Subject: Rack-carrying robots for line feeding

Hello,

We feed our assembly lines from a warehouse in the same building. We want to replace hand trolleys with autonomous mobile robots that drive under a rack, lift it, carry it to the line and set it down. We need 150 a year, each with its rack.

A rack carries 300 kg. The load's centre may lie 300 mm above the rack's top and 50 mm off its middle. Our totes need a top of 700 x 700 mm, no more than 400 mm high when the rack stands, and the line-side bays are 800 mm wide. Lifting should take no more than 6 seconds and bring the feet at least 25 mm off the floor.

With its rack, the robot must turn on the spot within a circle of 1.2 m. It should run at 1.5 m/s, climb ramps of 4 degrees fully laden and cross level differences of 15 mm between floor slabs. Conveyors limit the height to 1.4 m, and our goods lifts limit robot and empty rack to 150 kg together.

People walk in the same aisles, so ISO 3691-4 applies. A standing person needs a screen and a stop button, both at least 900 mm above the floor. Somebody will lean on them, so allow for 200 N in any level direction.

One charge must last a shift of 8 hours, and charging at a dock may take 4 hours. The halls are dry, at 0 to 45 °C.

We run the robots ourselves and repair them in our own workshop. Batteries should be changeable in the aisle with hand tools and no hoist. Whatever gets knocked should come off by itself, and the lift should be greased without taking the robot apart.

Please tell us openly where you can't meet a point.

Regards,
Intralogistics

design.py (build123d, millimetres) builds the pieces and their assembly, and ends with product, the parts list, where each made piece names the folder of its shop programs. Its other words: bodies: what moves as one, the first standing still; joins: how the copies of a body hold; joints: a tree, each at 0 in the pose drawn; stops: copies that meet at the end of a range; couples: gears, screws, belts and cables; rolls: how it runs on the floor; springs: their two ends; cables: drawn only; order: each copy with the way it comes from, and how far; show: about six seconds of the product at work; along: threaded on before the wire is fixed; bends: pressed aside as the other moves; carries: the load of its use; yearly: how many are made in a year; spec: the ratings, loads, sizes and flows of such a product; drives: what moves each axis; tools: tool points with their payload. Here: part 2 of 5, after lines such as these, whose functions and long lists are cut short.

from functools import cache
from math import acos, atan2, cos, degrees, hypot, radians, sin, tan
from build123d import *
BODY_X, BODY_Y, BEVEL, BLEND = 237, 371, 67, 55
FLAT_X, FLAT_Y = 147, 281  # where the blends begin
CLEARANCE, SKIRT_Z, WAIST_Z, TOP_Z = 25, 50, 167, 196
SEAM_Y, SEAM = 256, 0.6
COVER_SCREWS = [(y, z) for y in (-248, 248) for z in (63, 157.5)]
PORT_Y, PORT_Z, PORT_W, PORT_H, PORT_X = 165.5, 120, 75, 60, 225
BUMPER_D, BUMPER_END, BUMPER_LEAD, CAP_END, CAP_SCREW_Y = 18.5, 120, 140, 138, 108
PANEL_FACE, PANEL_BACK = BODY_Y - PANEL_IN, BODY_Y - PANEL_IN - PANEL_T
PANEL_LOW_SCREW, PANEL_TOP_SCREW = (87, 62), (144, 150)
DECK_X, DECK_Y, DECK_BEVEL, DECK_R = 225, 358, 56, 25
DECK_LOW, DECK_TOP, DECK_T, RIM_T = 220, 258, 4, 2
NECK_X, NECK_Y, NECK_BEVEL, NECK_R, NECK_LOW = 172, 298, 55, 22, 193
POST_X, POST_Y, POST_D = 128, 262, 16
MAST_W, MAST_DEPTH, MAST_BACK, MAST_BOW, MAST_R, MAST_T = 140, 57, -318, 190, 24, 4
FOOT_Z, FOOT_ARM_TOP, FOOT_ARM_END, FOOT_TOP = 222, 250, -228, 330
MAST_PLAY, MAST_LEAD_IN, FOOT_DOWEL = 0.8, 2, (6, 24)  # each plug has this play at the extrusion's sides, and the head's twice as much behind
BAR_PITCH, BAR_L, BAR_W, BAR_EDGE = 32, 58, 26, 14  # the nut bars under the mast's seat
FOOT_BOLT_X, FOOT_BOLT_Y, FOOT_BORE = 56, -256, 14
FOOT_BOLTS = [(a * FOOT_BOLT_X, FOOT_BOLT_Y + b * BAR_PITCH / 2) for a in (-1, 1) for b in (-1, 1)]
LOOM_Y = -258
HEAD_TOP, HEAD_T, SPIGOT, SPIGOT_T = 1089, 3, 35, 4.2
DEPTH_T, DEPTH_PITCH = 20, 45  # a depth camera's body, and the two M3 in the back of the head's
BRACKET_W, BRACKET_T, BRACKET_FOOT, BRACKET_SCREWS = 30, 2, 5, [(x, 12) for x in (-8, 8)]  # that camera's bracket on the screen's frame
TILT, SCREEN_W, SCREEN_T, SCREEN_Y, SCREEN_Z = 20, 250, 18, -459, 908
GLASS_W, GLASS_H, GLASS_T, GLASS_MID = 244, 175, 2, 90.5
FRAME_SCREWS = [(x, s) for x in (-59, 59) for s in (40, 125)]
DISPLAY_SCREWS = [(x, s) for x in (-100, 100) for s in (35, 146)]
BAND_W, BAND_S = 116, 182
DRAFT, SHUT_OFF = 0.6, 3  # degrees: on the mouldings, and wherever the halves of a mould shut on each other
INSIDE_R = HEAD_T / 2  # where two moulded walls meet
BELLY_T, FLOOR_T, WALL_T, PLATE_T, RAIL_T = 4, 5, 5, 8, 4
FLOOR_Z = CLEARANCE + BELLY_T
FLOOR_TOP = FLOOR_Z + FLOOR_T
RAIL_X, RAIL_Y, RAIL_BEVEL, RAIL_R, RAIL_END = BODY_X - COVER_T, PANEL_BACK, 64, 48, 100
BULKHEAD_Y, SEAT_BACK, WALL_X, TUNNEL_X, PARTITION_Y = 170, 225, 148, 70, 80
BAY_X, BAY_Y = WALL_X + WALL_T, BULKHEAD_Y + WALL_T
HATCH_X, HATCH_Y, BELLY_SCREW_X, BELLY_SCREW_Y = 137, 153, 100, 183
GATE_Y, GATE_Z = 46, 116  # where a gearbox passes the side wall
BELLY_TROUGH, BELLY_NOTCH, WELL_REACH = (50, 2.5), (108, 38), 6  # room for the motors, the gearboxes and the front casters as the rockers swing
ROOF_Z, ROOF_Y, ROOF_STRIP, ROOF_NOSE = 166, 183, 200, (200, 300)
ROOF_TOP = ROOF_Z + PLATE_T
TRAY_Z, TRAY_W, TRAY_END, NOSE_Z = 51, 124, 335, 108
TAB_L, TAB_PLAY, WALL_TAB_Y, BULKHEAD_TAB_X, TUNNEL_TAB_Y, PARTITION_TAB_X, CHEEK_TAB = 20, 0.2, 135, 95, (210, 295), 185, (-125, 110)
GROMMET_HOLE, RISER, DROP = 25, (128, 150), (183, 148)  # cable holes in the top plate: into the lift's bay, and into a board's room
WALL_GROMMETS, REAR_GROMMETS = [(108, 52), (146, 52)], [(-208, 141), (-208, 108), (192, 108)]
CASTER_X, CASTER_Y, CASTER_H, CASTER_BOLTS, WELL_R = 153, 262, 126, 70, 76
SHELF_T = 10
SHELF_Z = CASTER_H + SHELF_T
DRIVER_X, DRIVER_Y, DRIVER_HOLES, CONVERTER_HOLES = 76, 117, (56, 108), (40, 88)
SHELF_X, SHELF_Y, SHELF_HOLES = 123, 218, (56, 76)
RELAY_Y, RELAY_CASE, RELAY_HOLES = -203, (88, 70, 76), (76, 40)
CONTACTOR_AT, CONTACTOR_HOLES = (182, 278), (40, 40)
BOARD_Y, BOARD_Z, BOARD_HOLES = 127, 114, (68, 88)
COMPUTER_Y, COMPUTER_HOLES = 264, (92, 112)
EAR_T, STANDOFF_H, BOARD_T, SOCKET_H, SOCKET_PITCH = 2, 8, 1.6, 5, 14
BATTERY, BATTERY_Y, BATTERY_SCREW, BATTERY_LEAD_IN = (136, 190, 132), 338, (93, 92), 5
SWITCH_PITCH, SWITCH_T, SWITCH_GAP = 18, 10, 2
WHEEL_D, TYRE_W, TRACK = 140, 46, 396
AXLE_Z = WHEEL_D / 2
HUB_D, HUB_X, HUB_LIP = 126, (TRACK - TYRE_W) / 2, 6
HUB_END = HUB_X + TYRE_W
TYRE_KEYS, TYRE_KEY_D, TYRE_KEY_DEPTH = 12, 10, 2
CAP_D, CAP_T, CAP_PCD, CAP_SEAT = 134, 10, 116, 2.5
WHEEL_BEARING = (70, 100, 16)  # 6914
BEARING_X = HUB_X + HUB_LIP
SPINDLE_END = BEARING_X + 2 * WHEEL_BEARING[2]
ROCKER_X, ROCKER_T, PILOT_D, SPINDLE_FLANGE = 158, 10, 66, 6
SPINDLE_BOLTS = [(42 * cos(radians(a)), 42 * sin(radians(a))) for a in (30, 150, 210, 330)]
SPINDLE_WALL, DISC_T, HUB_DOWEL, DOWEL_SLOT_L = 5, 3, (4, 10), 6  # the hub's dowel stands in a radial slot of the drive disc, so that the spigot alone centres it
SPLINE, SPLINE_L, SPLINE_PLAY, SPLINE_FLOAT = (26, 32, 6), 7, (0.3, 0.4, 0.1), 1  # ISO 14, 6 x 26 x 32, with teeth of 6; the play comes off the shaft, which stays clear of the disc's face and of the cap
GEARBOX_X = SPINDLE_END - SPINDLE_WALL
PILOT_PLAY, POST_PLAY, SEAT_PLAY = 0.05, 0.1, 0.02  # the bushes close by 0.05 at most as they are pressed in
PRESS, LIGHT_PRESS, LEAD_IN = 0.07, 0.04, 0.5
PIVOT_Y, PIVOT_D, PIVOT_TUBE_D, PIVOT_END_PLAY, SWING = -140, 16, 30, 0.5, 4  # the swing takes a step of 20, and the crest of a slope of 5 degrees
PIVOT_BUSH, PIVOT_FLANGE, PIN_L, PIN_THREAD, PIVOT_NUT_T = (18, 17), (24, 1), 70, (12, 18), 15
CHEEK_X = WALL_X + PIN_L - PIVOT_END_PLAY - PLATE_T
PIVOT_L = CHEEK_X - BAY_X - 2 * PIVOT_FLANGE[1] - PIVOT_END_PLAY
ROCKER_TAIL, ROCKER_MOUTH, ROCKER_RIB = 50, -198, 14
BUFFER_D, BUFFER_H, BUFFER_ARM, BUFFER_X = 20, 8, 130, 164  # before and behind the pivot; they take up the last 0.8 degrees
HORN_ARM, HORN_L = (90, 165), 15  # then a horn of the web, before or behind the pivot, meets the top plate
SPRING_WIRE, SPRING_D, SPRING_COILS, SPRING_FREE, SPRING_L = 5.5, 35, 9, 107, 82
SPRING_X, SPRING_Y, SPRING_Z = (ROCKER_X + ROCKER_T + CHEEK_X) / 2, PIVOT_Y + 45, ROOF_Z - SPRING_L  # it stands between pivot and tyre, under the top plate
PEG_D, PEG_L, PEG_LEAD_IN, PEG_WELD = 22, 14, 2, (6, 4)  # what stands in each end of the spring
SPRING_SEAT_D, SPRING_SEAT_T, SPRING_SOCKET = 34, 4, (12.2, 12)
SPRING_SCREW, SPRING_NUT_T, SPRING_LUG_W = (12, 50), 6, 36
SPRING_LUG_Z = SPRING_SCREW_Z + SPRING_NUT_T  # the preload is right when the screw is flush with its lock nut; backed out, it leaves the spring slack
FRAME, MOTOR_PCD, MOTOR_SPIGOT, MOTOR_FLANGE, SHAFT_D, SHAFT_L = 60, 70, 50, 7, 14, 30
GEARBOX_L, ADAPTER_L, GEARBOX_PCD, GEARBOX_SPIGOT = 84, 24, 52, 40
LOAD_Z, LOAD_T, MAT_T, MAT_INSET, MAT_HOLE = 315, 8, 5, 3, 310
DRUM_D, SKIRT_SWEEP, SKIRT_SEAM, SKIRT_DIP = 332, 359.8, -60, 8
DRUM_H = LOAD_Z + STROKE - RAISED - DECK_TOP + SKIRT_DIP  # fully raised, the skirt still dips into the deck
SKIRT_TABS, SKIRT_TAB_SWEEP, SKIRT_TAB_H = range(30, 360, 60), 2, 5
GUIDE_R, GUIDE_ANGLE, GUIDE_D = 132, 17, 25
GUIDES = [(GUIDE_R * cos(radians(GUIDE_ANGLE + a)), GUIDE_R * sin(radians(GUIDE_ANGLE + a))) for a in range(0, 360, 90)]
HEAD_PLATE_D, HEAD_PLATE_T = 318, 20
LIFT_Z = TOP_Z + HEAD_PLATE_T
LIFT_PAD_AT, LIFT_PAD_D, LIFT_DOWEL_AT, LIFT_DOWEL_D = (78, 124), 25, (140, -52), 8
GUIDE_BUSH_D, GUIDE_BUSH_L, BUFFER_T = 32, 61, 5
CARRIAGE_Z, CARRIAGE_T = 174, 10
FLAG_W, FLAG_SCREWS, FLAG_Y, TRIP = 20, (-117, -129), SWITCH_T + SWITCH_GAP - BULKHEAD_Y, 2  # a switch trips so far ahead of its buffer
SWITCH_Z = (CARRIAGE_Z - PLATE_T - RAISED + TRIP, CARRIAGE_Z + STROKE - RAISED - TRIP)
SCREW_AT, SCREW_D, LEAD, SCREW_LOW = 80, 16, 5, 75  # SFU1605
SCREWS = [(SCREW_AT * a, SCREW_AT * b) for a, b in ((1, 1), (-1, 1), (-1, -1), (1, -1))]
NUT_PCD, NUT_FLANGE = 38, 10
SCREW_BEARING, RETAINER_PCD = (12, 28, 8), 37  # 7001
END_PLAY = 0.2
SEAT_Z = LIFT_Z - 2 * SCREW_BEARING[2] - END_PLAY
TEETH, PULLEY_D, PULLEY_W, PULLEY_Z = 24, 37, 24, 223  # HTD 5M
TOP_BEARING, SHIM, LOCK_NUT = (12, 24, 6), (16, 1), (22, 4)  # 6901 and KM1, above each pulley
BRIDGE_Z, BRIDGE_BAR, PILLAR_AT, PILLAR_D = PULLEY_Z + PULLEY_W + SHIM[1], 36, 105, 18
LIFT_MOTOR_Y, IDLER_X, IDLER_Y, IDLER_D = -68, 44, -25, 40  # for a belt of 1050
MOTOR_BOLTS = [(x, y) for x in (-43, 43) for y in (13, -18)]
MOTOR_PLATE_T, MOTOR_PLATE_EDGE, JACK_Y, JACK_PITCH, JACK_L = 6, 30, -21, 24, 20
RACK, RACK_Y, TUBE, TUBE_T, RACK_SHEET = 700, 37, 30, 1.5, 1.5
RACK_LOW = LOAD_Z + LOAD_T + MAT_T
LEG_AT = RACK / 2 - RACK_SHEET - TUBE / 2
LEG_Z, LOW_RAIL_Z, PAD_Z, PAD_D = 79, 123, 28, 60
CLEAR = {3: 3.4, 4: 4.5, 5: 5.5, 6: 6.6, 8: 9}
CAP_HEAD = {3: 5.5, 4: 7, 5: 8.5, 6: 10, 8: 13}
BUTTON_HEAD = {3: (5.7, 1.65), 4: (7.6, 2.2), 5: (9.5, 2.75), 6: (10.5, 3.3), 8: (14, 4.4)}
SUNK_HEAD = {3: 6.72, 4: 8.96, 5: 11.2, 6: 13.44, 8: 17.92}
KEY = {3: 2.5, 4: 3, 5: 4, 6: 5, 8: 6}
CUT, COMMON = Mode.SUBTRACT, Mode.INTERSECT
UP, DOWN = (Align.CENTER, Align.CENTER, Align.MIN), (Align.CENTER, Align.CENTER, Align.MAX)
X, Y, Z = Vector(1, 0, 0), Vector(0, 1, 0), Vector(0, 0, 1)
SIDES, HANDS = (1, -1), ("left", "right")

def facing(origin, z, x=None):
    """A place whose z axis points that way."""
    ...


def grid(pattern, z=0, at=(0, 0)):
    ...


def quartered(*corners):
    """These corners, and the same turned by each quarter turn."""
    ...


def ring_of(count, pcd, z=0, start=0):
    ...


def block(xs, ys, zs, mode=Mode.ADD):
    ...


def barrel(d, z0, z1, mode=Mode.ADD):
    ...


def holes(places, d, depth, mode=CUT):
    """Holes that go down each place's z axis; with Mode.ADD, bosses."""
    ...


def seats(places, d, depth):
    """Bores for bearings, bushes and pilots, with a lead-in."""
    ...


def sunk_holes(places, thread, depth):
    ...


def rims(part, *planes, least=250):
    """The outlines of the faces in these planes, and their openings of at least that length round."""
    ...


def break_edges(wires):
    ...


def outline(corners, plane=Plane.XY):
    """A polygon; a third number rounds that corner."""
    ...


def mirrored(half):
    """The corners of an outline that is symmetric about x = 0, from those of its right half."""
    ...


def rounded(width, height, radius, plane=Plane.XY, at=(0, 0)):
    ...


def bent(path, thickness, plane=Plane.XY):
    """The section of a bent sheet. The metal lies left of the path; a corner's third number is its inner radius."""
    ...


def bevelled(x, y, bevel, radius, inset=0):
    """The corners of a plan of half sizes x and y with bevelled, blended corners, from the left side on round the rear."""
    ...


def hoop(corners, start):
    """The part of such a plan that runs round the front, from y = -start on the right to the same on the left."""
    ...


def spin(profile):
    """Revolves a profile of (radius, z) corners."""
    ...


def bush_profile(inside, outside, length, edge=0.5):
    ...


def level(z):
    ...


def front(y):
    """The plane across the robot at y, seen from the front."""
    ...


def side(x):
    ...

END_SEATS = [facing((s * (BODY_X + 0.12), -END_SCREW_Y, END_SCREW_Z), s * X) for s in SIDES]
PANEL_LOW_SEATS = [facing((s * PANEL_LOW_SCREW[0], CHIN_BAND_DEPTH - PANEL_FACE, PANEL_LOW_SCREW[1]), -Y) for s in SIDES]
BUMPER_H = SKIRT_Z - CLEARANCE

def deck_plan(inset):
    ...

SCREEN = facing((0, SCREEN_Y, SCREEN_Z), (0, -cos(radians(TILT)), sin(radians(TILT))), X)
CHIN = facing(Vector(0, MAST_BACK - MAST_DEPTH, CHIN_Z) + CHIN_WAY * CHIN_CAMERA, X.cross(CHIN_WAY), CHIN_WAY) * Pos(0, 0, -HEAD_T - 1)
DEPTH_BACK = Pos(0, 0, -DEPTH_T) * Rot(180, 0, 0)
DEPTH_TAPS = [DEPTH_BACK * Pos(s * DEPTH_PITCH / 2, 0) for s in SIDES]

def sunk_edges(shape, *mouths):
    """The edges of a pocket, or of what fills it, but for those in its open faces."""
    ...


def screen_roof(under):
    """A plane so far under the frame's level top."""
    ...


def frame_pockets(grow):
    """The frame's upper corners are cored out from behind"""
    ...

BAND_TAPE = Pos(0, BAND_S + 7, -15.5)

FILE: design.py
@cache
def make_screen_frame():
    """y runs up the slope, and z out of the glass."""
    with BuildPart() as frame:
        extrude(rounded(SCREEN_W, 2 * GLASS_H, 8, at=(0, GLASS_H)), -SCREEN_T, taper=DRAFT)
        split(bisect_by=screen_roof(0), keep=Keep.BOTTOM)
        fillet([e for e in frame.edges() if abs(e.center().Z + SCREEN_T / 2) < 1 and e.center().Y > BAND_S], 5)
        extrude(rounded(GLASS_W + SEAM, GLASS_H + SEAM, 6, at=(0, GLASS_MID)), -GLASS_T - 0.3, mode=CUT)
        with BuildPart(mode=CUT) as well:  # for the display
            extrude(rounded(GLASS_W - 2, GLASS_H - 2, 5, at=(0, GLASS_MID)), HEAD_T - SCREEN_T, taper=DRAFT)
            fillet(well.faces().sort_by(Axis.Z)[0].edges(), INSIDE_R)
        extrude(rounded(100, 130, 6, at=(0, GLASS_MID + 10)), -SCREEN_T, mode=CUT)
        with BuildPart(mode=CUT) as seat:  # for the light band
            extrude(outline(mirrored([(BAND_W / 2 + 0.2, BAND_S - 0.2), (BAND_W / 2 + 0.2, 2 * BAND_S)]), level(-14)), 14, dir=Z, taper=-DRAFT)
            fillet(sunk_edges(seat, Plane.XY), INSIDE_R)
        extrude(rounded(104, 9, 1, Plane(BAND_TAPE)), 1.5, mode=CUT)  # for the LED tape
        add(frame_pockets(0), mode=CUT)
        holes([BAND_TAPE * Pos(45, 0)], 5, SCREEN_T)
        holes([Pos(x, s, 0) for x, s in FRAME_SCREWS], CLEAR[4], SCREEN_T)
        holes([Pos(x, s, 0) for x, s in DISPLAY_SCREWS + BRACKET_SCREWS], CLEAR[3], SCREEN_T)
    return frame.part


@cache
def make_camera_bracket():
    """On the back of the screen's frame, it holds the depth camera in the chin's window, and comes out with the frame"""
    chin, leg = SCREEN.inverse() * CHIN, -SCREEN_T - BRACKET_T
    back = Plane(chin * DEPTH_BACK)
    knee, end = back.origin + back.x_dir * (leg - back.origin.Z) / back.x_dir.Z, back.origin - back.x_dir * (DEPTH_PITCH / 2 + 6)
    with BuildPart() as bracket:
        extrude(bent([(BRACKET_FOOT, leg), (knee.Y, leg, BRACKET_T), (end.Y, end.Z)], BRACKET_T, Plane.YZ), BRACKET_W / 2, both=True)
        holes([chin * at * Pos(0, 0, BRACKET_T) for at in DEPTH_TAPS], CLEAR[3], BRACKET_T)
        holes([chin * DEPTH_BACK * Pos(0, 0, BRACKET_T)], 14, BRACKET_T)  # for the camera's plug
        holes([Pos(x, s, -SCREEN_T) for x, s in BRACKET_SCREWS], 3, BRACKET_T)
    return bracket.part


# Load plate and rack

def load_corners(inset):
    """The deck's outline, with a notch for the mast."""
    x = MAST_W / 2 + 6 + inset
    corners = deck_plan(inset)
    return corners[:-1] + mirrored([(-x, inset - DECK_Y, 3), (-x, MAST_BACK + 7 + inset, 10 + inset)]) + corners[-1:]


GUIDE_SEATS = [Pos(x, y, LOAD_T) for x, y in GUIDES]


@cache
def make_load_plate(broken=True):
    with BuildPart() as plate:
        extrude(outline(load_corners(0)), LOAD_T)
        holes(GUIDE_SEATS, CLEAR[8], LOAD_T)  # their play lets the posts find their bushes
        holes([Rot(0, 0, SKIRT_SEAM + angle) * Pos((DRUM_D - RIM_T) / 2, 0, LOAD_T) for angle in SKIRT_TABS], CLEAR[6], LOAD_T)  # for the skirt's tabs
        if broken:
            break_edges(rims(plate.part, level(0), level(LOAD_T)))
    return plate.part


@cache
def make_load_mat():
    with BuildPart() as mat:
        extrude(outline(load_corners(MAT_INSET)), MAT_T)
        barrel(MAT_HOLE, 0, MAT_T, CUT)  # it leaves the screws free
    return mat.part


@cache
def make_lift_skirt():
    """It closes the lift all round and never leaves the deck's opening. Its tabs hold it round and centred, and are plug-welded in the load plate."""
    r = DRUM_D / 2
    wall, tab = (outline([(r - RIM_T, low), (r, low), (r, high), (r - RIM_T, high)], Plane.XZ) for low, high in ((0, DRUM_H), (DRUM_H, DRUM_H + SKIRT_TAB_H)))
    with BuildPart() as skirt:
        revolve(wall, Axis.Z, SKIRT_SWEEP)
        for angle in SKIRT_TABS:
            revolve(Rot(0, 0, angle - SKIRT_TAB_SWEEP / 2) * tab, Axis.Z, SKIRT_TAB_SWEEP)
    return skirt.part


FLANGE_END = RACK / 2 - 2 * RACK_SHEET - 0.5


@cache
def make_rack_top(broken=True):
    half, r = RACK / 2, RACK_SHEET
    path = [(half, -TUBE), (half, 0, r), (-half, 0, r), (-half, -TUBE)]
    with BuildPart() as top:
        for plane in (Plane.XZ, Plane.YZ):
            with BuildPart() as channel:
                extrude(bent(path, RACK_SHEET, plane), FLANGE_END, both=True)
                if broken:
                    break_edges(rims(channel.part, level(-TUBE), plane.offset(FLANGE_END), plane.offset(-FLANGE_END)))
    return top.part


def square_tube(length):
    with BuildPart() as tube:
        extrude(rounded(TUBE, TUBE, 2 * TUBE_T), length / 2, both=True)
        extrude(rounded(TUBE - 2 * TUBE_T, TUBE - 2 * TUBE_T, TUBE_T), length / 2, both=True, mode=CUT)
    return tube.part


RACK_RAIL_L, RACK_LEG_L = 2 * LEG_AT - TUBE, RACK_LOW + TUBE - RACK_SHEET - LEG_Z - PLATE_T  # the legs end under the top's bends


@cache
def make_rack_rail():
    return square_tube(RACK_RAIL_L)


@cache
def make_rack_leg():
    return square_tube(RACK_LEG_L)


@cache
def make_foot_plate():
    with BuildPart() as plate:
        extrude(rounded(TUBE, TUBE, 2 * TUBE_T), PLATE_T)
        barrel(12, 0, PLATE_T, CUT)
    return plate.part


# Welded frame: its plates are tabbed into the floors and the top plate

ALONG, ROOF_X, INSIDE_RAIL = Rot(0, 0, 90), CHEEK_X + PLATE_T, RAIL_X - RAIL_T
WALL_TABS = [Pos(WALL_X + WALL_T / 2, s * WALL_TAB_Y) * ALONG for s in SIDES]
BULKHEAD_TABS = [Pos(s * BULKHEAD_TAB_X, -BULKHEAD_Y - WALL_T / 2) for s in SIDES]
TUNNEL_TABS = [Pos(TUNNEL_X + WALL_T / 2, -y) * ALONG for y in TUNNEL_TAB_Y]
TRAY_TABS = [Pos(s * (TRAY_W - RAIL_T) / 2, -CASTER_Y) * ALONG for s in SIDES]
PARTITION_TABS = [Pos(PARTITION_TAB_X, PARTITION_Y + WALL_T / 2)]
CHEEK_TABS, SEAT_TABS = [Pos(ROOF_X - PLATE_T / 2, CHEEK_TAB[0]) * ALONG], [Pos(TUNNEL_X + WALL_T / 2, FOOT_BOLT_Y) * ALONG]
BELLY_SCREWS = [(x, -BELLY_SCREW_Y) for x in (-BELLY_SCREW_X, 0, BELLY_SCREW_X)]
LIFT_PADS, LIFT_DOWELS = quartered(LIFT_PAD_AT), quartered(LIFT_DOWEL_AT)[::2]
BUFFERS = [(a * BUFFER_X, PIVOT_Y - b * BUFFER_ARM) for a in SIDES for b in SIDES]
SPRINGS = [(s * SPRING_X, SPRING_Y) for s in SIDES]


def tabs(places, thickness, z0, z1, mode=Mode.ADD):
    """Tabs along each place's x axis; with CUT, the slots that take them."""
    play = TAB_PLAY * (mode == CUT)
    with Locations(*[at * Pos(0, 0, z0) for at in places]):
        Box(TAB_L + play, thickness + play, z1 - z0, align=UP, mode=mode)


def opposite(places, a=-1, b=1):
    """These places, and their like across the middle: on the other side, or with b = -1 at the other end."""
    return places + [Location((a * at.position.X, b * at.position.Y, at.position.Z), at.orientation) for at in places]


def floor_plate(edge, reach=0):
    """The floor of one end, open under the casters. edge: its outline from the rail in to the side wall; reach: how much further the wells run toward the axle."""
    corners = bevelled(RAIL_X, RAIL_Y, RAIL_BEVEL, RAIL_R, RAIL_T)
    with BuildPart() as floor:
        extrude(outline(mirrored([corners[-1], corners[0], *edge, (BAY_X, -GATE_Y), (HATCH_X, -GATE_Y, 3), (HATCH_X, -HATCH_Y, 3)]), level(FLOOR_Z)), FLOOR_T, dir=Z)
        for s in SIDES:
            extrude(rounded(4 * WELL_R, 2 * WELL_R + reach, WELL_R, level(FLOOR_Z), (s * (CASTER_X + WELL_R), reach / 2 - CASTER_Y)), FLOOR_T, mode=CUT)
        tabs(opposite(WALL_TABS[1:] + TUNNEL_TABS) + BULKHEAD_TABS, WALL_T, FLOOR_Z, FLOOR_TOP, CUT)
        tabs(TRAY_TABS, RAIL_T, FLOOR_Z, FLOOR_TOP, CUT)
        holes([Pos(x, y, FLOOR_TOP) for x, y in BELLY_SCREWS], 5, FLOOR_T)
    return floor.part


@cache
def make_front_floor(broken=True):
    """It leaves the rockers their way in from below."""
    with BuildPart() as floor:
        add(floor_plate([(INSIDE_RAIL, -CASTER_Y), (BAY_X, -CASTER_Y)], WELL_REACH))
        if broken:
            break_edges(rims(floor.part, level(FLOOR_Z), least=2 * TAB_L))
    return floor.part


@cache
def make_rear_floor(broken=True):
    """It also closes the two boards' rooms."""
    with BuildPart() as floor:
        add(floor_plate([(INSIDE_RAIL, -PARTITION_Y), (BAY_X, -PARTITION_Y)]))
        tabs([Rot(0, 0, 180) * at for at in opposite(PARTITION_TABS)], WALL_T, FLOOR_Z, FLOOR_TOP, CUT)
        if broken:
            break_edges(rims(floor.part, level(FLOOR_Z), least=2 * TAB_L))
    return floor.part


BELLY_SEATS = [facing((x, s * y, CLEARANCE), -Z) for s in SIDES for x, y in BELLY_SCREWS]
*DRIVERS, CONVERTER = [Pos(a * DRIVER_X, b * DRIVER_Y, FLOOR_Z) * ALONG for a, b in ((1, 1), (-1, 1), (-1, -1), (1, -1))]  # left wheel, right wheel, lift


@cache
def make_belly_plate(broken=True):
    """It shuts the lift's bay, and carries and cools drivers and converter. Let down on six screws, it brings them out and bares the ball nuts for greasing."""
    (notch_x, notch_y), (width, depth) = BELLY_NOTCH, BELLY_TROUGH
    quarter = [(notch_x, notch_y, 4), (BAY_X, notch_y, 3), (BAY_X, BAY_Y, 3), (BELLY_SCREW_X + 7, BELLY_SCREW_Y + 10, 6)]
    with BuildPart() as belly:
        extrude(outline(mirrored([(x, -y, radius) for x, y, radius in reversed(quarter)] + quarter), level(CLEARANCE)), BELLY_T, dir=Z)
        block((-BAY_X, BAY_X), (-width / 2, width / 2), (FLOOR_Z - depth, FLOOR_Z), CUT)
        sunk_holes(BELLY_SEATS, 5, BELLY_T)
        holes([unit * at for unit in DRIVERS for at in grid(DRIVER_HOLES)] + [CONVERTER * at for at in grid(CONVERTER_HOLES)], 4, BELLY_T)
        if broken:
            break_edges(rims(belly.part, level(CLEARANCE)))
    return belly.part


LIMIT_SWITCHES = [facing((0, -BULKHEAD_Y, z), Y, X) for z in SWITCH_Z]
SWITCH_HOLES, SWITCH_EAR = [Pos(s * SWITCH_PITCH / 2, 0, 0) for s in SIDES], 20
EAVE = [(INSIDE_RAIL, FLOOR_TOP), (INSIDE_RAIL, SKIRT_Z), (INSIDE_RAIL - 4, SKIRT_Z + 8), (INSIDE_RAIL - 4, ROOF_Z - 8), (ROOF_X, ROOF_Z)]  # the outer edge of a plate across the robot


def bulkhead_plate(half):
    with BuildPart() as wall:
        extrude(outline(mirrored(half), front(-BULKHEAD_Y)), WALL_T, dir=-Y)
        tabs(BULKHEAD_TABS, WALL_T, FLOOR_Z + 1, ROOF_TOP - 1)
    return wall.part


@cache
def make_front_bulkhead(broken=True):
    """The rockers pass through its two gates. Its middle rises through the top plate, for the upper limit switch."""
    gate_x, gate_z = 2 * ROCKER_X + ROCKER_T - BAY_X, SHELF_Z + ROCKER_RIB + 2
    with BuildPart() as wall:
        add(bulkhead_plate([(BAY_X, FLOOR_TOP), (BAY_X, gate_z, 4), (gate_x, gate_z, 4), (gate_x, FLOOR_TOP), *EAVE, (SWITCH_EAR, ROOF_Z), (SWITCH_EAR, SWITCH_Z[1] + 7, 3)]))
        for s in SIDES:
            extrude(outline(mirrored([(PLATE_T / 2 + TAB_PLAY / 2, b * (TAB_L + TAB_PLAY) / 2) for b in (-1, 1)]), Plane.XZ.shift_origin((s * (ROOF_X - PLATE_T / 2), 0, CHEEK_TAB[1]))), BAY_Y, dir=-Y, mode=CUT)
        holes([switch * hole for switch in LIMIT_SWITCHES for hole in SWITCH_HOLES], 3, WALL_T)
        if broken:
            break_edges(rims(wall.part, front(-BULKHEAD_Y), front(-BULKHEAD_Y - WALL_T)))
    return wall.part


BULKHEAD_GROMMETS = [facing((-x, -BULKHEAD_Y, z), Y) for x, z in REAR_GROMMETS]


@cache
def make_rear_bulkhead():
    """The battery's nose passes through its middle, and the port's dish through its left edge."""
    with BuildPart() as wall:
        add(bulkhead_plate([*EAVE, (TUNNEL_X, ROOF_Z), (TUNNEL_X, TRAY_Z - 2, 3)]))
        block((11 - PORT_X, -BODY_X), (-BAY_Y, -BULKHEAD_Y), (PORT_Z - PORT_H / 2 - 10, ROOF_Z), CUT)
        holes(BULKHEAD_GROMMETS, GROMMET_HOLE, WALL_T)
    return wall.part


BOARD_SEAT = facing((BAY_X, BOARD_Y, BOARD_Z), X, Y)
SIDE_GROMMETS = [facing((BAY_X, y, z), X) for y, z in WALL_GROMMETS]


@cache
def make_side_wall():
    """It parts the lift's bay from the wheel, and carries the rocker's pin and a board."""
    with BuildPart() as wall:
        extrude(outline(mirrored([(GATE_Y, GATE_Z, 10), (GATE_Y, FLOOR_TOP), (BULKHEAD_Y, FLOOR_TOP), (BULKHEAD_Y, ROOF_Z)]), side(WALL_X)), WALL_T, dir=X)
        tabs(WALL_TABS, WALL_T, FLOOR_Z + 1, ROOF_TOP - 1)
        holes([facing((BAY_X, PIVOT_Y, AXLE_Z), X)], PIVOT_D, WALL_T)
        holes(SIDE_GROMMETS, GROMMET_HOLE, WALL_T)
        holes([BOARD_SEAT * at for at in grid(BOARD_HOLES)], 4, WALL_T)
    return wall.part


@cache
def make_pivot_cheek():
    """It carries the outer end of the rocker's pin."""
    low, tab = AXLE_Z - 22, CHEEK_TAB[1]
    with BuildPart() as cheek:
        extrude(outline([(-PARTITION_Y, ROOF_Z), (-PARTITION_Y, AXLE_Z + 12, 15), (PIVOT_Y + 25, low, 15), (-BULKHEAD_Y, low), (-BULKHEAD_Y, ROOF_Z)], side(CHEEK_X)), PLATE_T, dir=X)
        tabs(CHEEK_TABS, PLATE_T, ROOF_Z, ROOF_TOP - 1)
        block((CHEEK_X, ROOF_X), (1 - BAY_Y, -BULKHEAD_Y), (tab - TAB_L / 2, tab + TAB_L / 2))
        holes([facing((ROOF_X, PIVOT_Y, AXLE_Z), X)], PIVOT_D, PLATE_T)
    return cheek.part


@cache
def make_pivot_nut():
    """Welded behind the side wall; the pin's shoulder seats on it."""
    return ring(PIN_THREAD[0], PIVOT_TUBE_D, PIVOT_NUT_T)


@cache
def make_partition():
    """It keeps what the tyre throws out of a board's room."""
    with BuildPart() as wall:
        extrude(outline([(BAY_X, FLOOR_TOP), EAVE[0], (INSIDE_RAIL, ROOF_Z - 8), EAVE[-1], (BAY_X, ROOF_Z)], front(PARTITION_Y)), WALL_T, dir=Y)
        tabs(PARTITION_TABS, WALL_T, FLOOR_Z + 1, ROOF_TOP - 1)
    return wall.part


def carriage_outline(grow, z=0):
    """A lobe for each post and each ball nut, cut back between them for the head plate's pads."""
    with BuildSketch() as sketch:
        Polygon(*quartered((106, -55), (130, -35), (143, 24), (143, 56), (106, 106)), align=None)
        offset(amount=grow, kind=Kind.INTERSECTION)
        fillet(sketch.vertices(), 12)
    return level(z) * sketch.sketch


RELAY, CONTROL = Pos(-SHELF_X, RELAY_Y, ROOF_TOP), Pos(SHELF_X, -SHELF_Y, ROOF_TOP) * ALONG
ROOF_GROMMETS = grid((2 * RISER[0], 2 * RISER[1]), ROOF_TOP) + opposite([Pos(*DROP, ROOF_TOP)])


@cache
def make_top_plate():
    """It ties the walls together, roofs the wheels and the boards, and carries the lift on four pads."""
    notch, (nose_x, nose_y) = TUNNEL_X + WALL_T + TAB_PLAY / 2, ROOF_NOSE
    half = [(notch, -ROOF_STRIP), (notch, -nose_y, 3), (nose_x, -nose_y, 15), (nose_x, -ROOF_Y, 5), (ROOF_X, -ROOF_Y, 5), (ROOF_X, ROOF_Y, 5)]
    nose = BATTERY_Y - BATTERY[1] - 3
    with BuildPart() as plate:
        extrude(outline(mirrored(half), level(ROOF_Z)), PLATE_T, dir=Z)
        extrude(carriage_outline(4, ROOF_Z), PLATE_T, mode=CUT)
        extrude(outline([(-TUNNEL_X, ROOF_Y), (-TUNNEL_X, nose - 25), (TUNNEL_X - 25, nose - 25), (TUNNEL_X, nose), (TUNNEL_X, ROOF_Y)], level(ROOF_Z)), PLATE_T, dir=Z, mode=CUT)  # for the battery
        block((-SWITCH_EAR - TAB_PLAY / 2, SWITCH_EAR + TAB_PLAY / 2), (-BAY_Y - TAB_PLAY / 2, LIFT_MOTOR_Y), (ROOF_Z, ROOF_TOP), CUT)
        tabs(opposite(WALL_TABS + PARTITION_TABS) + opposite(BULKHEAD_TABS, 1, -1), 0.7 * PLATE_T, ROOF_Z, ROOF_TOP, CUT)  # as narrow as the laser cuts them
        tabs(opposite(CHEEK_TABS), PLATE_T, ROOF_Z, ROOF_TOP, CUT)
        holes(ROOF_GROMMETS, GROMMET_HOLE, PLATE_T)
        holes(opposite([Pos(POST_X, -POST_Y, ROOF_TOP)]), POST_D + TAB_PLAY, PLATE_T)
        holes([Pos(x, y, ROOF_TOP) for x, y in LIFT_DOWELS], LIFT_DOWEL_D, PLATE_T)
        holes([Pos(x, y, ROOF_TOP) for x, y in BUFFERS], 6, PLATE_T)
        holes([Pos(x, y, ROOF_TOP) for x, y in SPRINGS], PEG_D + TAB_PLAY, PLATE_T)
        holes([unit * at for unit, pattern in ((RELAY, RELAY_HOLES), (CONTROL, SHELF_HOLES)) for at in grid(pattern)], 4, PLATE_T)
    return plate.part


@cache
def make_lift_pad():
    """The four are faced to one level and tapped in the welded frame."""
    return ring(8, LIFT_PAD_D, TOP_Z - ROOF_TOP)


SHELF_END = CASTER_Y + 50


@cache
def make_caster_plate():
    """It carries a rear caster, and is a shelf for the electrics."""
    top, notch = SHELF_T / 2, (190, PORT_Y + PORT_W / 2 + 11)
    with BuildPart() as plate:
        corners = [(TUNNEL_X, BAY_Y), (notch[0], BAY_Y), (*notch, 4), (INSIDE_RAIL, notch[1], 4), (INSIDE_RAIL, FLAT_Y - 2), (210, SHELF_END, 6), (TUNNEL_X, SHELF_END)]
        extrude(outline(corners), top, both=True)
        tabs(opposite(TUNNEL_TABS, 1, -1)[2:], WALL_T, -top, top, CUT)
        holes([Pos(POST_X, POST_Y, top)], POST_D + TAB_PLAY, SHELF_T)
        holes(grid((CASTER_BOLTS, CASTER_BOLTS), top, (CASTER_X, CASTER_Y)), 8, SHELF_T)
        holes(grid(SHELF_HOLES[::-1], top, (SHELF_X, SHELF_Y)) + grid(CONTACTOR_HOLES, top, CONTACTOR_AT), 4, SHELF_T)
    return plate.part


@cache
def make_mast_wall():
    """Its tip backs the front panel beside the buttons."""
    nose, top, toe, tip = -NECK_Y + 2 * WALL_T + 1, FOOT_Z - WALL_T, -SHELF_END - 8, 1 - PANEL_BACK
    with BuildPart() as wall:
        corners = [(-BAY_Y, FLOOR_TOP), (-BAY_Y, ROOF_Z), (-SEAT_BACK, ROOF_Z, 5), (-SEAT_BACK, top), (nose, top), (nose, 180, 20),
                   (toe, NOSE_Z + 11, 10), (tip, NOSE_Z + 11, 2), (tip, NOSE_Z, 2), (toe, NOSE_Z - 14, 6), (toe, FLOOR_TOP)]
        extrude(outline(corners, side(TUNNEL_X)), WALL_T, dir=X)
        tabs(TUNNEL_TABS, WALL_T, FLOOR_Z + 1, FLOOR_TOP)
        tabs(SEAT_TABS, WALL_T, top, FOOT_Z - 1)
    return wall.part

@cache
def make_mast_seat():
    with BuildPart() as seat:
        extrude(bent([(-SEAT_BACK, FOOT_Z), (-NECK_Y, FOOT_Z, WALL_T), (-NECK_Y, NECK_LOW)], WALL_T, Plane.YZ), TUNNEL_X + WALL_T, both=True)
        tabs(opposite(SEAT_TABS), WALL_T, FOOT_Z - WALL_T, FOOT_Z, CUT)
        holes([Pos(x, y, FOOT_Z) for x, y in FOOT_BOLTS], 8, WALL_T)
        holes([Pos(s * FOOT_BOLT_X, FOOT_BOLT_Y, FOOT_Z) for s in SIDES], FOOT_DOWEL[0], WALL_T)
        holes([Pos(0, LOOM_Y, FOOT_Z)], GROMMET_HOLE, WALL_T)
    return seat.part


@cache
def make_nut_bar():
    """Welded under the mast's seat, and tapped and reamed in line with it, it lengthens the thread and spreads the bolts' pull."""
    with BuildPart() as bar:
        extrude(rounded(BAR_L, BAR_W, 2, at=(0, BAR_EDGE - BAR_W / 2)), PLATE_T)
        holes([Pos(s * BAR_PITCH / 2, 0, PLATE_T) for s in SIDES], 8, PLATE_T)
        barrel(FOOT_DOWEL[0], 0, PLATE_T, CUT)
    return bar.part


BATTERY_WALL_Z = (FLOOR_TOP + CASTER_H) / 2


@cache
def make_battery_wall():
    (x, z), half = BATTERY_SCREW, CASTER_H - BATTERY_WALL_Z
    with BuildPart() as wall:
        extrude(bent([(x + 12, BATTERY_Y), (TUNNEL_X, BATTERY_Y, WALL_T), (TUNNEL_X, BAY_Y)], WALL_T), half, both=True)
        tabs(opposite(TUNNEL_TABS, 1, -1)[2:], WALL_T, 1 - FLOOR_T - half, FLOOR_T + half - 1)
        holes([facing((x, BATTERY_Y, s * (z - BATTERY_WALL_Z)), Y) for s in SIDES], 5, WALL_T)
    return wall.part


@cache
def make_tray():
    """It carries the computer in front, and the battery behind."""
    half = TRAY_W / 2
    with BuildPart() as tray:
        extrude(bent([(half, FLOOR_TOP), (half, TRAY_Z, RAIL_T), (-half, TRAY_Z, RAIL_T), (-half, FLOOR_TOP)], RAIL_T, front(-BAY_Y)), TRAY_END - BAY_Y, dir=-Y)
        tabs(TRAY_TABS, RAIL_T, FLOOR_Z + 1, FLOOR_TOP)
        holes(grid(COMPUTER_HOLES, TRAY_Z, (0, -COMPUTER_Y)), 4, RAIL_T)
    return tray.part


BUMPER_Z = CLEARANCE + BUMPER_H / 2
CAP_SEATS = [facing((s * RAIL_X, -CAP_SCREW_Y, BUMPER_Z), s * X) for s in SIDES]


@cache
def make_bumper_rail(broken=True):
    """A hoop round the floor, with ears for the covers' screws."""
    ear_x, ear_z = PANEL_LOW_SCREW
    with BuildPart() as rail:
        extrude(bent(hoop(bevelled(RAIL_X, RAIL_Y, RAIL_BEVEL, RAIL_R - RAIL_T), RAIL_END), RAIL_T, level(CLEARANCE)), BUMPER_H)
        for s in SIDES:
            ear = [(-238, SKIRT_Z), (-238, WAIST_Z - 3, 4), (3 - FLAT_Y, WAIST_Z - 3, 4), (3 - FLAT_Y, SKIRT_Z)]
            extrude(outline(ear, side(s * RAIL_X)), RAIL_T, dir=-s * X)
            ear = [(s * ear_x - 9, SKIRT_Z), (s * ear_x - 9, ear_z + 8, 4), (s * ear_x + 9, ear_z + 8, 4), (s * ear_x + 9, SKIRT_Z)]
            extrude(outline(ear, front(-RAIL_Y)), RAIL_T, dir=Y)
            holes([facing((s * RAIL_X, y, z), s * X) for y, z in COVER_SCREWS if y < 0], 4, RAIL_T)
        holes(END_SEATS + PANEL_LOW_SEATS + CAP_SEATS, 4, 2 * RAIL_T)
        holes([facing((s * RAIL_X, -BUMPER_LEAD, BUMPER_Z + 1), s * X) for s in SIDES], 9, RAIL_T)  # for the bumper's lead
        if broken:
            break_edges(rims(rail.part, level(CLEARANCE)))
    return rail.part


DECK_POST_L, SHORT_POST_L = (DECK_TOP - DECK_T - z for z in (CASTER_H, ROOF_Z))


def deck_post(length):
    with BuildPart() as post:
        barrel(POST_D, 0, length)
        holes([Pos(0, 0, length)], 4, 11)
    return post.part


@cache
def make_deck_post():
    return deck_post(DECK_POST_L)


@cache
def make_short_deck_post():
    return deck_post(SHORT_POST_L)


# Rockers

ROCKER_AXLE = facing((ROCKER_X + ROCKER_T, 0, AXLE_Z), X, Y)


def horn(arm, way):
    """The two corners of the web, from the rear, that lie against the top plate at the end of its swing. way: 1 behind the pivot, -1 before it."""
    points = [Vector(y, ROOF_Z - AXLE_Z).rotate(Axis.Z, -way * SWING) for y in sorted((way * arm, way * (arm + HORN_L)), reverse=True)]
    return [(PIVOT_Y + point.X, AXLE_Z + point.Y) for point in points]


@cache
def make_rocker_web(broken=True):
    """It carries the spindle and covers the side wall's gate; its jaws take the caster's plate, a slot takes the spring's lug, and its upper edge meets the buffers."""
    low, top, jaw, rib_end = AXLE_Z - 42, SHELF_Z + ROCKER_RIB, CASTER_BOLTS / 2 + 13 - CASTER_Y, -CASTER_Y - 33
    nose, tail, land = horn(HORN_ARM[0], -1), horn(HORN_ARM[1], 1), PIVOT_Y + BUFFER_ARM - BUFFER_D
    corners = [(ROCKER_TAIL, low, 20), (ROCKER_TAIL, SHELF_Z), *tail, (tail[1][0] - 4, top), (land, top, 20), (land - 30, SHELF_Z, 40), (ROCKER_MOUTH + 48, SHELF_Z, 40), (ROCKER_MOUTH, top, 40),
               (nose[0][0] + 8, top), *nose, (nose[1][0] - 4, top), (rib_end, top, 4), (rib_end, SHELF_Z),
               (ROCKER_MOUTH, SHELF_Z), (ROCKER_MOUTH, CASTER_H - TAB_PLAY), (jaw, CASTER_H - TAB_PLAY), (jaw, CASTER_H - 18, 6), (PIVOT_Y - 24, AXLE_Z - 26, 25), (-40, low, 60)]
    with BuildPart() as web:
        extrude(outline(corners, side(ROCKER_X)), ROCKER_T, dir=X)
        seats([ROCKER_AXLE], PILOT_D, ROCKER_T)
        holes([ROCKER_AXLE * Pos(a, b) for a, b in SPINDLE_BOLTS], CLEAR[5], ROCKER_T)
        holes([ROCKER_AXLE * Pos(PIVOT_Y, 0)], PIVOT_TUBE_D + TAB_PLAY, ROCKER_T)
        tabs([ROCKER_AXLE * Pos(SPRING_Y, SPRING_LUG_Z + ROCKER_T / 2 - AXLE_Z)], ROCKER_T, -ROCKER_T, 0, CUT)
        if broken:
            break_edges(rims(web.part, side(ROCKER_X), side(ROCKER_X + ROCKER_T)))
    return web.part


@cache
def make_rocker_plate():
    """It carries a front caster; a notch sets it on the web."""
    half, tail, middle = CASTER_BOLTS / 2 + 10, ROCKER_MOUTH + 8, ROCKER_X + ROCKER_T / 2
    corners = [(CASTER_X - half, -CASTER_Y - half, 8), (CASTER_X + half, -CASTER_Y - half, 8), (CASTER_X + half, half - CASTER_Y, 8), (middle + 17, tail, 3), (middle - 17, tail, 3), (CASTER_X - half, half - CASTER_Y, 8)]
    with BuildPart() as plate:
        extrude(outline(corners), SHELF_T / 2, both=True)
        block((ROCKER_X - TAB_PLAY / 2, ROCKER_X + ROCKER_T + TAB_PLAY / 2), (ROCKER_MOUTH, tail), (-SHELF_T, SHELF_T), CUT)
        holes(grid((CASTER_BOLTS, CASTER_BOLTS), SHELF_T / 2, (CASTER_X, -CASTER_Y)), 8, SHELF_T)
    return plate.part


@cache
def make_pivot_tube():
    """Reamed in the welded rocker, parallel to the spindle's pilot."""
    return ring(PIVOT_BUSH[0], PIVOT_TUBE_D, PIVOT_L, LEAD_IN)


@cache
def make_spring_lug():
    """It carries the screw that preloads the spring. Its tab is welded in the web's slot, and its fillets are 3, to clear seat and nut"""
    web, half = ROCKER_X + ROCKER_T - SPRING_X, SPRING_LUG_W / 2
    with BuildPart() as lug:
        barrel(SPRING_LUG_W, 0, ROCKER_T)
        block((web, 0), (-half, half), (0, ROCKER_T))
        block((web + 1 - ROCKER_T, web), (-TAB_L / 2, TAB_L / 2), (0, ROCKER_T))
        barrel(SPRING_SCREW[0], 0, ROCKER_T, CUT)
    return lug.part


@cache
def make_spring_seat():
    """It rides on the screw's greased tip and centres the spring's lower end; z = 0 is the face that the spring stands on"""
    (bore, depth), low, rim, r = SPRING_SOCKET, -SPRING_SEAT_T, SPRING_SEAT_D / 2, PEG_D / 2
    with BuildPart() as seat:
        spin([(0, low), (rim - LEAD_IN, low), (rim, low + LEAD_IN), (rim, -LEAD_IN), (rim - LEAD_IN, 0), (r, 0), (r, PEG_L - PEG_LEAD_IN), (r - PEG_LEAD_IN, PEG_L), (0, PEG_L)])
        seats([Pos(0, 0, low) * Rot(180, 0, 0)], bore, depth)
    return seat.part


@cache
def make_spring_peg():
    """It centres the spring's upper end; z = 0 is the top plate's underside. It is plug-welded from above, in its chamfer, and the weld is ground flush"""
    r, top, (wide, deep) = PEG_D / 2, PLATE_T - 1, PEG_WELD
    with BuildPart() as peg:
        spin([(0, -PEG_L), (r - PEG_LEAD_IN, -PEG_L), (r, PEG_LEAD_IN - PEG_L), (r, top - deep), (r - wide, top), (0, top)])
    return peg.part


@cache
def make_rocker_spring():
    """A compression spring with closed and ground ends, as fitted"""
    return ring(SPRING_D - 2 * SPRING_WIRE, SPRING_D, SPRING_L)


# Drive unit: z runs out along the axle, and y up

@cache
def make_spindle():
    """Hollow, with the gearbox inside it; z = 0 is the face that seats on the rocker"""
    x = ROCKER_X + ROCKER_T
    pilot, seat, bore, end = (PILOT_D - PILOT_PLAY) / 2, (WHEEL_BEARING[0] - SEAT_PLAY) / 2, FRAME / 2 + 0.5, SPINDLE_END - x
    with BuildPart() as spindle:
        spin([(bore, -8), (pilot - 0.5, -8), (pilot, -7.5), (pilot, 0), (47.5, 0), (47.5, SPINDLE_FLANGE), (39, SPINDLE_FLANGE), (39, BEARING_X - x), (seat, BEARING_X - x),
              (seat, end - 1), (seat - 1, end), (GEARBOX_SPIGOT / 2, end), (GEARBOX_SPIGOT / 2, GEARBOX_X - x), (bore, GEARBOX_X - x)])
        holes([Pos(a, b, SPINDLE_FLANGE) for a, b in SPINDLE_BOLTS], 5, SPINDLE_FLANGE)
        holes(ring_of(4, GEARBOX_PCD, end, 45), CLEAR[5], SPINDLE_WALL)
    return spindle.part


@cache
def make_spindle_washer():
    """It keeps the bearings' inner rings on the spindle"""
    with BuildPart() as washer:
        barrel(WHEEL_BEARING[0] + 8, 0, DISC_T)
        barrel(GEARBOX_SPIGOT, 0, DISC_T, CUT)
        holes(ring_of(4, GEARBOX_PCD, DISC_T, 45), CLEAR[5], DISC_T)
    return washer.part


def cap_ring(z):
    return ring_of(6, CAP_PCD, z, 90)


def hub_dowel(z):
    return ring_of(1, CAP_PCD, z)


def dowel_slot():
    with BuildSketch() as sketch:
        with Locations(*hub_dowel(0)):
            SlotOverall(DOWEL_SLOT_L, HUB_DOWEL[0])
    return sketch.sketch


def spline_section(z, play=(0, 0, 0)):
    inside, outside, tooth = (size - less for size, less in zip(SPLINE, play))
    with BuildSketch(level(z)) as sketch:
        with PolarLocations(0, 3):
            Rectangle(2 * outside, tooth)
        Circle(outside / 2, mode=COMMON)
        Circle(inside / 2)
    return sketch.sketch


TYRE_KEY_SEATS = [at * Rot(0, 90, 0) for at in ring_of(TYRE_KEYS, HUB_D + 2, TYRE_W / 2, 180 / TYRE_KEYS)]


def tyre_keys(mode):
    """Pockets round the hub, each ending in the drill's point."""
    holes(TYRE_KEY_SEATS, TYRE_KEY_D, TYRE_KEY_DEPTH + 1, mode)
    with Locations(*[seat * Pos(0, 0, -TYRE_KEY_DEPTH - 1) for seat in TYRE_KEY_SEATS]):
        Cone(0, TYRE_KEY_D / 2, 0.3 * TYRE_KEY_D, align=DOWN, mode=mode)


@cache
def make_hub():
    seat = (WHEEL_BEARING[1] - LIGHT_PRESS) / 2  # P7, as the outer rings turn
    with BuildPart() as hub:
        spin([(seat - 4, 0), (HUB_D / 2, 0), (HUB_D / 2, TYRE_W), (seat + 1, TYRE_W), (seat, TYRE_W - 1), (seat, HUB_LIP), (seat - 4, HUB_LIP)])
        holes(cap_ring(TYRE_W), 4, 13)
        holes(hub_dowel(TYRE_W), *HUB_DOWEL)
        tyre_keys(CUT)  # the tyre flows into these, and can neither creep round nor walk off
    return hub.part


@cache
def make_tyre():
    with BuildPart() as tyre:
        spin([(HUB_D / 2, 0), (WHEEL_D / 2 - 0.5, 0, 4), (WHEEL_D / 2, TYRE_W / 2), (WHEEL_D / 2 - 0.5, TYRE_W, 4), (HUB_D / 2, TYRE_W)])
        tyre_keys(Mode.ADD)
    return tyre.part


@cache
def make_drive_disc():
    """It takes only torque from the gearbox, whose greased spline floats in it. Its spigot centres it in the hub, and keeps the bearings' outer rings against the lip"""
    bore, pilot, end = SPLINE[0] / 2, (WHEEL_BEARING[1] - LIGHT_PRESS - PILOT_PLAY) / 2, SPINDLE_END - HUB_END + 0.1
    with BuildPart() as disc:
        spin([(bore, LEAD_IN), (bore + LEAD_IN, 0), (46, 0), (46, end), (pilot - LEAD_IN, end), (pilot, end + LEAD_IN), (pilot, 0), (HUB_D / 2, 0), (HUB_D / 2, DISC_T), (45, DISC_T), (22, SPLINE_L), (bore, SPLINE_L)])
        extrude(spline_section(0), SPLINE_L, mode=CUT)
        holes(cap_ring(DISC_T), CLEAR[4], DISC_T)
        extrude(dowel_slot(), DISC_T, mode=CUT)
    return disc.part


@cache
def make_hub_cap():
    with BuildPart() as cap:
        spin([(0, 5), (46, 5), (46, 0), (CAP_D / 2, 0), (CAP_D / 2, 4), (44, CAP_T, 80), (0, CAP_T)])
        holes(cap_ring(CAP_T), 8, CAP_T - CAP_SEAT)
        holes(cap_ring(CAP_T), CLEAR[4], CAP_T)
    return cap.part


def shaft(d, length, thread, depth):
    """Ground shafting, tapped at both ends."""
    r = d / 2
    with BuildPart() as rod:
        spin([(0, 0), (r - 1, 0), (r, 1), (r, length - 1), (r - 1, length), (0, length)])
        holes([Pos(0, 0, length), Rot(180, 0, 0)], thread, depth)
    return rod.part


def ring(inside, outside, length, edge=0):
    with BuildPart() as part:
        spin(bush_profile(inside, outside, length, edge) if edge else [(inside / 2, 0), (outside / 2, 0), (outside / 2, length), (inside / 2, length)])
    return part.part


# Lift

MOTOR_WINDOW = (FRAME + 6, FRAME + 10, 8)
IDLERS = [(s * IDLER_X, IDLER_Y) for s in (-1, 1)]
JACK_BOLTS = [(s * JACK_PITCH / 2, JACK_Y) for s in SIDES]
PILLARS = quartered((PILLAR_AT, PILLAR_AT))


def retainer_ring(z):
    return ring_of(3, RETAINER_PCD, z, 90)


@cache
def make_head_plate():
    """The fixed part of the lift, inside the skirt: the screws hang in it and the posts slide through it."""
    t = HEAD_PLATE_T
    with BuildPart() as plate:
        barrel(HEAD_PLATE_D, 0, t)
        extrude(rounded(*MOTOR_WINDOW, at=(0, LIFT_MOTOR_Y)), t, mode=CUT)
        extrude(rounded(SCREW_AT, SCREW_AT, 12, at=(0, 52)), t, mode=CUT)
        seats([Pos(x, y, t) for x, y in GUIDES], GUIDE_BUSH_D, t)
        seats([Pos(x, y, t) for x, y in SCREWS], SCREW_BEARING[1], LIFT_Z - SEAT_Z)
        holes([Pos(x, y, t) for x, y in SCREWS], SCREW_BEARING[1] - 6, t)
        holes([Pos(x, y) * at for x, y in SCREWS for at in retainer_ring(t)], 4, 10)
        holes([Pos(x, LIFT_MOTOR_Y + y, t) for x, y in MOTOR_BOLTS] + [Pos(x, y, t) for x, y in JACK_BOLTS], 6, t)
        holes([Pos(x, y, t) for x, y in IDLERS + PILLARS], 8, t)
        holes([Pos(x, y, t) for x, y in LIFT_PADS], CLEAR[8], t)
        holes([Pos(x, y, t) for x, y in LIFT_DOWELS], LIFT_DOWEL_D, t)
    return plate.part


@cache
def make_guide_bush():
    r, seat, t, top = GUIDE_D / 2, (GUIDE_BUSH_D + PRESS) / 2, HEAD_PLATE_T, GUIDE_BUSH_L
    with BuildPart() as bush:
        spin([(r + 0.5, 0), (seat - 0.5, 0), (seat, 1), (seat, t), (seat + 3, t), (seat + 3, top - 0.5), (seat + 2.5, top), (r + 0.5, top), (r, top - 0.5), (r, 0.5)])
    return bush.part


@cache
def make_guide_post():
    return shaft(GUIDE_D - POST_PLAY, LOAD_Z - CARRIAGE_Z - CARRIAGE_T, 8, 18)


@cache
def make_bearing_retainer():
    with BuildPart() as retainer:
        barrel(RETAINER_PCD + 12, 0, DISC_T)
        barrel(SCREW_BEARING[1] - 5, 0, DISC_T, CUT)
        holes(retainer_ring(DISC_T), CLEAR[4], DISC_T)
    return retainer.part


@cache
def make_pulley_spacer():
    return ring(SCREW_BEARING[0] + 0.2, 17, PULLEY_Z - LIFT_Z + END_PLAY, 0.3)


@cache
def make_idler_spacer():
    return ring(8.5, 14, PULLEY_Z - LIFT_Z, 0.3)


@cache
def make_bearing_bridge():
    """It carries a bearing above each screw's pulley, so that the belt pulls between two supports and the ball nuts take no side load. It is open over the motor and the idlers."""
    t, inner, outer = TOP_BEARING[2], SCREW_AT - BRIDGE_BAR / 2, SCREW_AT + BRIDGE_BAR / 2
    with BuildPart() as bridge:
        extrude(outline(mirrored([(inner, inner, 10), (inner, -outer, 15), (outer, -outer), (outer, outer)])), t)
        for x, y in PILLARS:
            extrude(rounded(50, PILLAR_D + 2, PILLAR_D / 2 + 1, Plane(Pos(x, y) * Rot(0, 0, degrees(atan2(y, x)))), (-15, 0)), t)
        seats([Pos(x, y, t) for x, y in SCREWS], TOP_BEARING[1], t)
        holes([Pos(x, y, t) for x, y in PILLARS], CLEAR[8], t)  # their play lets the bearings place it
    return bridge.part


@cache
def make_bridge_pillar():
    return ring(8.5, PILLAR_D, BRIDGE_Z - LIFT_Z, 0.3)


@cache
def make_motor_plate():
    """The jack screw pushes it along its slots to tension the belt, and keeps it from slipping back."""
    t = MOTOR_PLATE_T
    with BuildPart() as plate:
        extrude(outline(mirrored([(52, -32, 6), (54, 2, 6), (54, MOTOR_PLATE_EDGE, 6)])), t)
        barrel(GEARBOX_SPIGOT + 0.3, 0, t, CUT)
        sunk_holes(ring_of(4, GEARBOX_PCD, t, 45), 5, t)
        for x, y in MOTOR_BOLTS:
            extrude(rounded(CLEAR[6] + 6, CLEAR[6], CLEAR[6] / 2, Plane(Pos(x, y) * Rot(0, 0, 90))), t, mode=CUT)
    return plate.part


@cache
def make_jack_block():
    with BuildPart() as jack:
        extrude(rounded(JACK_PITCH + 20, 20, 2, at=(0, JACK_Y)), PLATE_T)
        holes([Pos(x, y, PLATE_T) for x, y in JACK_BOLTS], CLEAR[6], PLATE_T)
        holes([facing((0, JACK_Y + 10, PLATE_T / 2), Y)], 4, 20)
    return jack.part


def nut_ring(z):
    return ring_of(4, NUT_PCD, z, 45)


@cache
def make_carriage():
    """It rides on the four ball nuts and carries the posts."""
    with BuildPart() as carriage:
        extrude(carriage_outline(0), CARRIAGE_T)
        holes([Pos(0, y, CARRIAGE_T) for y in FLAG_SCREWS], 6, CARRIAGE_T)
        extrude(rounded(MOTOR_WINDOW[0] + 2, MOTOR_WINDOW[1] + 2, 6, at=(0, LIFT_MOTOR_Y)), CARRIAGE_T, mode=CUT)
        extrude(rounded(90, 80, 15, at=(0, 35)), CARRIAGE_T, mode=CUT)
        holes([Pos(x, y, CARRIAGE_T) for x, y in SCREWS], SCREW_D + 4, CARRIAGE_T)
        holes([Pos(x, y) * at for x, y in SCREWS for at in nut_ring(CARRIAGE_T)], 5, CARRIAGE_T)
        holes([Pos(x, y, CARRIAGE_T) for x, y in GUIDES], CLEAR[8], CARRIAGE_T)
    return carriage.part


@cache
def make_switch_flag():
    """It hangs under the carriage; its slot sets the gap to the limit switches."""
    with BuildPart() as flag:
        extrude(rounded(FLAG_W, 52, 2, at=(0, FLAG_Y + 26)), -PLATE_T)
        extrude(rounded(FLAG_SCREWS[0] - FLAG_SCREWS[1] + 10, CLEAR[6], CLEAR[6] / 2, Plane(Pos(0, sum(FLAG_SCREWS) / 2) * Rot(0, 0, 90))), -PLATE_T, mode=CUT)
    return flag.part


# Circuit boards, bare

FUSED = ("chopper", "left", "right", "lift", "converter", "charge")
POWER_PLUGS = {"battery": (20, 44), "contactor": (-2, 44), "precharge": (34, -28), **{name: (10.5 * k - 22, 1) for k, name in enumerate(FUSED)}}
CHARGE_PLUGS = {"socket": (-16, 26), "dock": (16, 26), "out": (0, -14), "sense": (0, 42)}
CONTROL_PLUGS = {"supply": (10, 37), "lights": (-8, 37), "relay": (27, 22), "computer": (27, 8), "drives": (27, -6), "limits": (27, -21), "buttons": (10, -37),
                 "front": (-8, -37), "rear": (-27, -18), "charge": (-27, 0)}


def board_size(pattern):
    return pattern[0] + 12, pattern[1] + 12


def bare_board(pattern):
    with BuildPart() as board:
        extrude(rounded(*board_size(pattern), 3), BOARD_T)
        holes(grid(pattern, BOARD_T), 4.3, BOARD_T)
    return board.part


@cache
def make_power_board():
    return bare_board(BOARD_HOLES)


@cache
def make_charge_board():
    return bare_board(BOARD_HOLES)


@cache
def make_control_board():
    return bare_board(SHELF_HOLES)


# Bought parts: fasteners

def hexagon(across, z0, z1, mode=Mode.ADD):
    with BuildSketch(level(z0)) as sketch:
        RegularPolygon(across / 2, 6, major_radius=False)
    extrude(sketch.sketch, z1 - z0, mode=mode)


@cache
def make_set_screw(d, length):
    with BuildPart() as screw:
        spin([(0, -length), (d / 2 - 0.5, -length), (d / 2, 0.5 - length), (d / 2, 0), (0, 0)])
        hexagon(d / 2, -0.6 * d, 0, CUT)
    return screw.part


@cache
def make_cap_screw(d, length):
    head = CAP_HEAD[d] / 2
    with BuildPart() as screw:
        spin([(0, -length), (d / 2 - 0.4, -length), (d / 2, 0.4 - length), (d / 2, 0), (head, 0), (head, 0.9 * d), (head - 0.1 * d, d), (0, d)])
        hexagon(KEY[d], 0.45 * d, d, CUT)
    return screw.part


@cache
def make_button_screw(d, length):
    head, height = BUTTON_HEAD[d]
    with BuildPart() as screw:
        spin([(0, -length), (d / 2 - 0.4, -length), (d / 2, 0.4 - length), (d / 2, 0), (head / 2, 0), (head / 2, 0.45 * height, 0.5 * height), (0.42 * d, height), (0, height)])
        hexagon(0.63 * d, 0.3 * height, height, CUT)
    return screw.part


@cache
def make_sunk_screw(d, length):
    head = SUNK_HEAD[d] / 2
    with BuildPart() as screw:
        spin([(0, -length), (d / 2 - 0.4, -length), (d / 2, 0.4 - length), (d / 2, d / 2 - head), (head, 0), (0, 0)])
        hexagon(0.63 * d, -0.44 * d, 0, CUT)
    return screw.part


@cache
def make_nut(d, across, height):
    with BuildPart() as nut:
        hexagon(across, 0, height)
        barrel(d, 0, height, CUT)
    return nut.part


@cache
def make_insert(d, length):
    with BuildPart() as insert:
        barrel(d + 1, -length, 0)
        barrel(d, -length, 0, CUT)
    return insert.part


@cache
def make_standoff(height):
    with BuildPart() as standoff:
        hexagon(7, 0, height)
        barrel(4, -6, 0)
        barrel(4, height - 7, height, CUT)
    return standoff.part


@cache
def make_ring(inside, outside, length):
    return ring(inside, outside, length)


@cache
def make_disc(d, height):
    with BuildPart() as disc:
        barrel(d, 0, height)
    return disc.part


@cache
def make_slab(length, width, height):
    with BuildPart() as slab:
        Box(length, width, height, align=UP)
    return slab.part


@cache
def make_grommet(wall):
    r = GROMMET_HOLE / 2
    with BuildPart() as grommet:
        spin([(r - 2, -2), (r + 2, -2, 1), (r + 2, 0), (r, 0), (r, wall), (r + 2, wall), (r + 2, wall + 2, 1), (r - 2, wall + 2)])
    return grommet.part


@cache
def make_cable_way(width, height, length, wall):
    """A saddle or a duct. It is stuck on by its base, z = 0; the cables run along y."""
    with BuildPart() as way:
        extrude(outline(mirrored([(width / 2, 0), (width / 2, height, 2 * wall)]), Plane.XZ), length / 2, both=True)
        extrude(rounded(width - 2 * wall, height - 2 * wall, wall, Plane.XZ, (0, height / 2)), length / 2, both=True, mode=CUT)
    return way.part


@cache
def make_pivot_bush():
    (outside, length), (flange, t) = PIVOT_BUSH, PIVOT_FLANGE
    with BuildPart() as bush:
        spin([(PIVOT_D / 2, t), (PIVOT_D / 2, t - length), (outside / 2 - 0.4, t - length), (outside / 2, t + 0.6 - length), (outside / 2, 0), (flange / 2, 0), (flange / 2, t)])
    return bush.part


@cache
def make_pivot_pin():
    """A shoulder screw to ISO 7379."""
    r, (thread, length) = PIVOT_D / 2 - 0.02, PIN_THREAD
    with BuildPart() as pin:
        spin([(0, -PIN_L - length), (thread / 2 - 1, -PIN_L - length), (thread / 2, 1 - PIN_L - length), (thread / 2, -PIN_L), (r - LEAD_IN, -PIN_L), (r, LEAD_IN - PIN_L), (r, 0), (12, 0), (12, 10), (11, 11), (0, 11)])
        hexagon(8, 5, 11, CUT)
    return pin.part


@cache
def make_rocker_buffer():
    with BuildPart() as buffer:
        barrel(BUFFER_D, -BUFFER_H, 0)
        barrel(6, 0, PLATE_T)
    return buffer.part


@cache
def make_dowel(d, length):
    with BuildPart() as dowel:
        spin([(0, 0), (0.4 * d, 0), (d / 2, 0.1 * d), (d / 2, length - 0.1 * d), (0.4 * d, length), (0, length)])
    return dowel.part


LUG_T, LUG_END_AT = 0.8, (0, 8.5, 10)


@cache
def make_cable_lug():
    with BuildPart() as lug:
        barrel(8, 0, LUG_T)
        block((-2, 2), (0, LUG_END_AT[1]), (0, LUG_T))
        holes([Pos(*LUG_END_AT)], 4, LUG_END_AT[2], Mode.ADD)
        barrel(4.3, 0, LUG_T, CUT)
    return lug.part


@cache
def make_inner_ring(bore, outside, width):
    return ring(bore, bore + 0.32 * (outside - bore), width, 0.3)
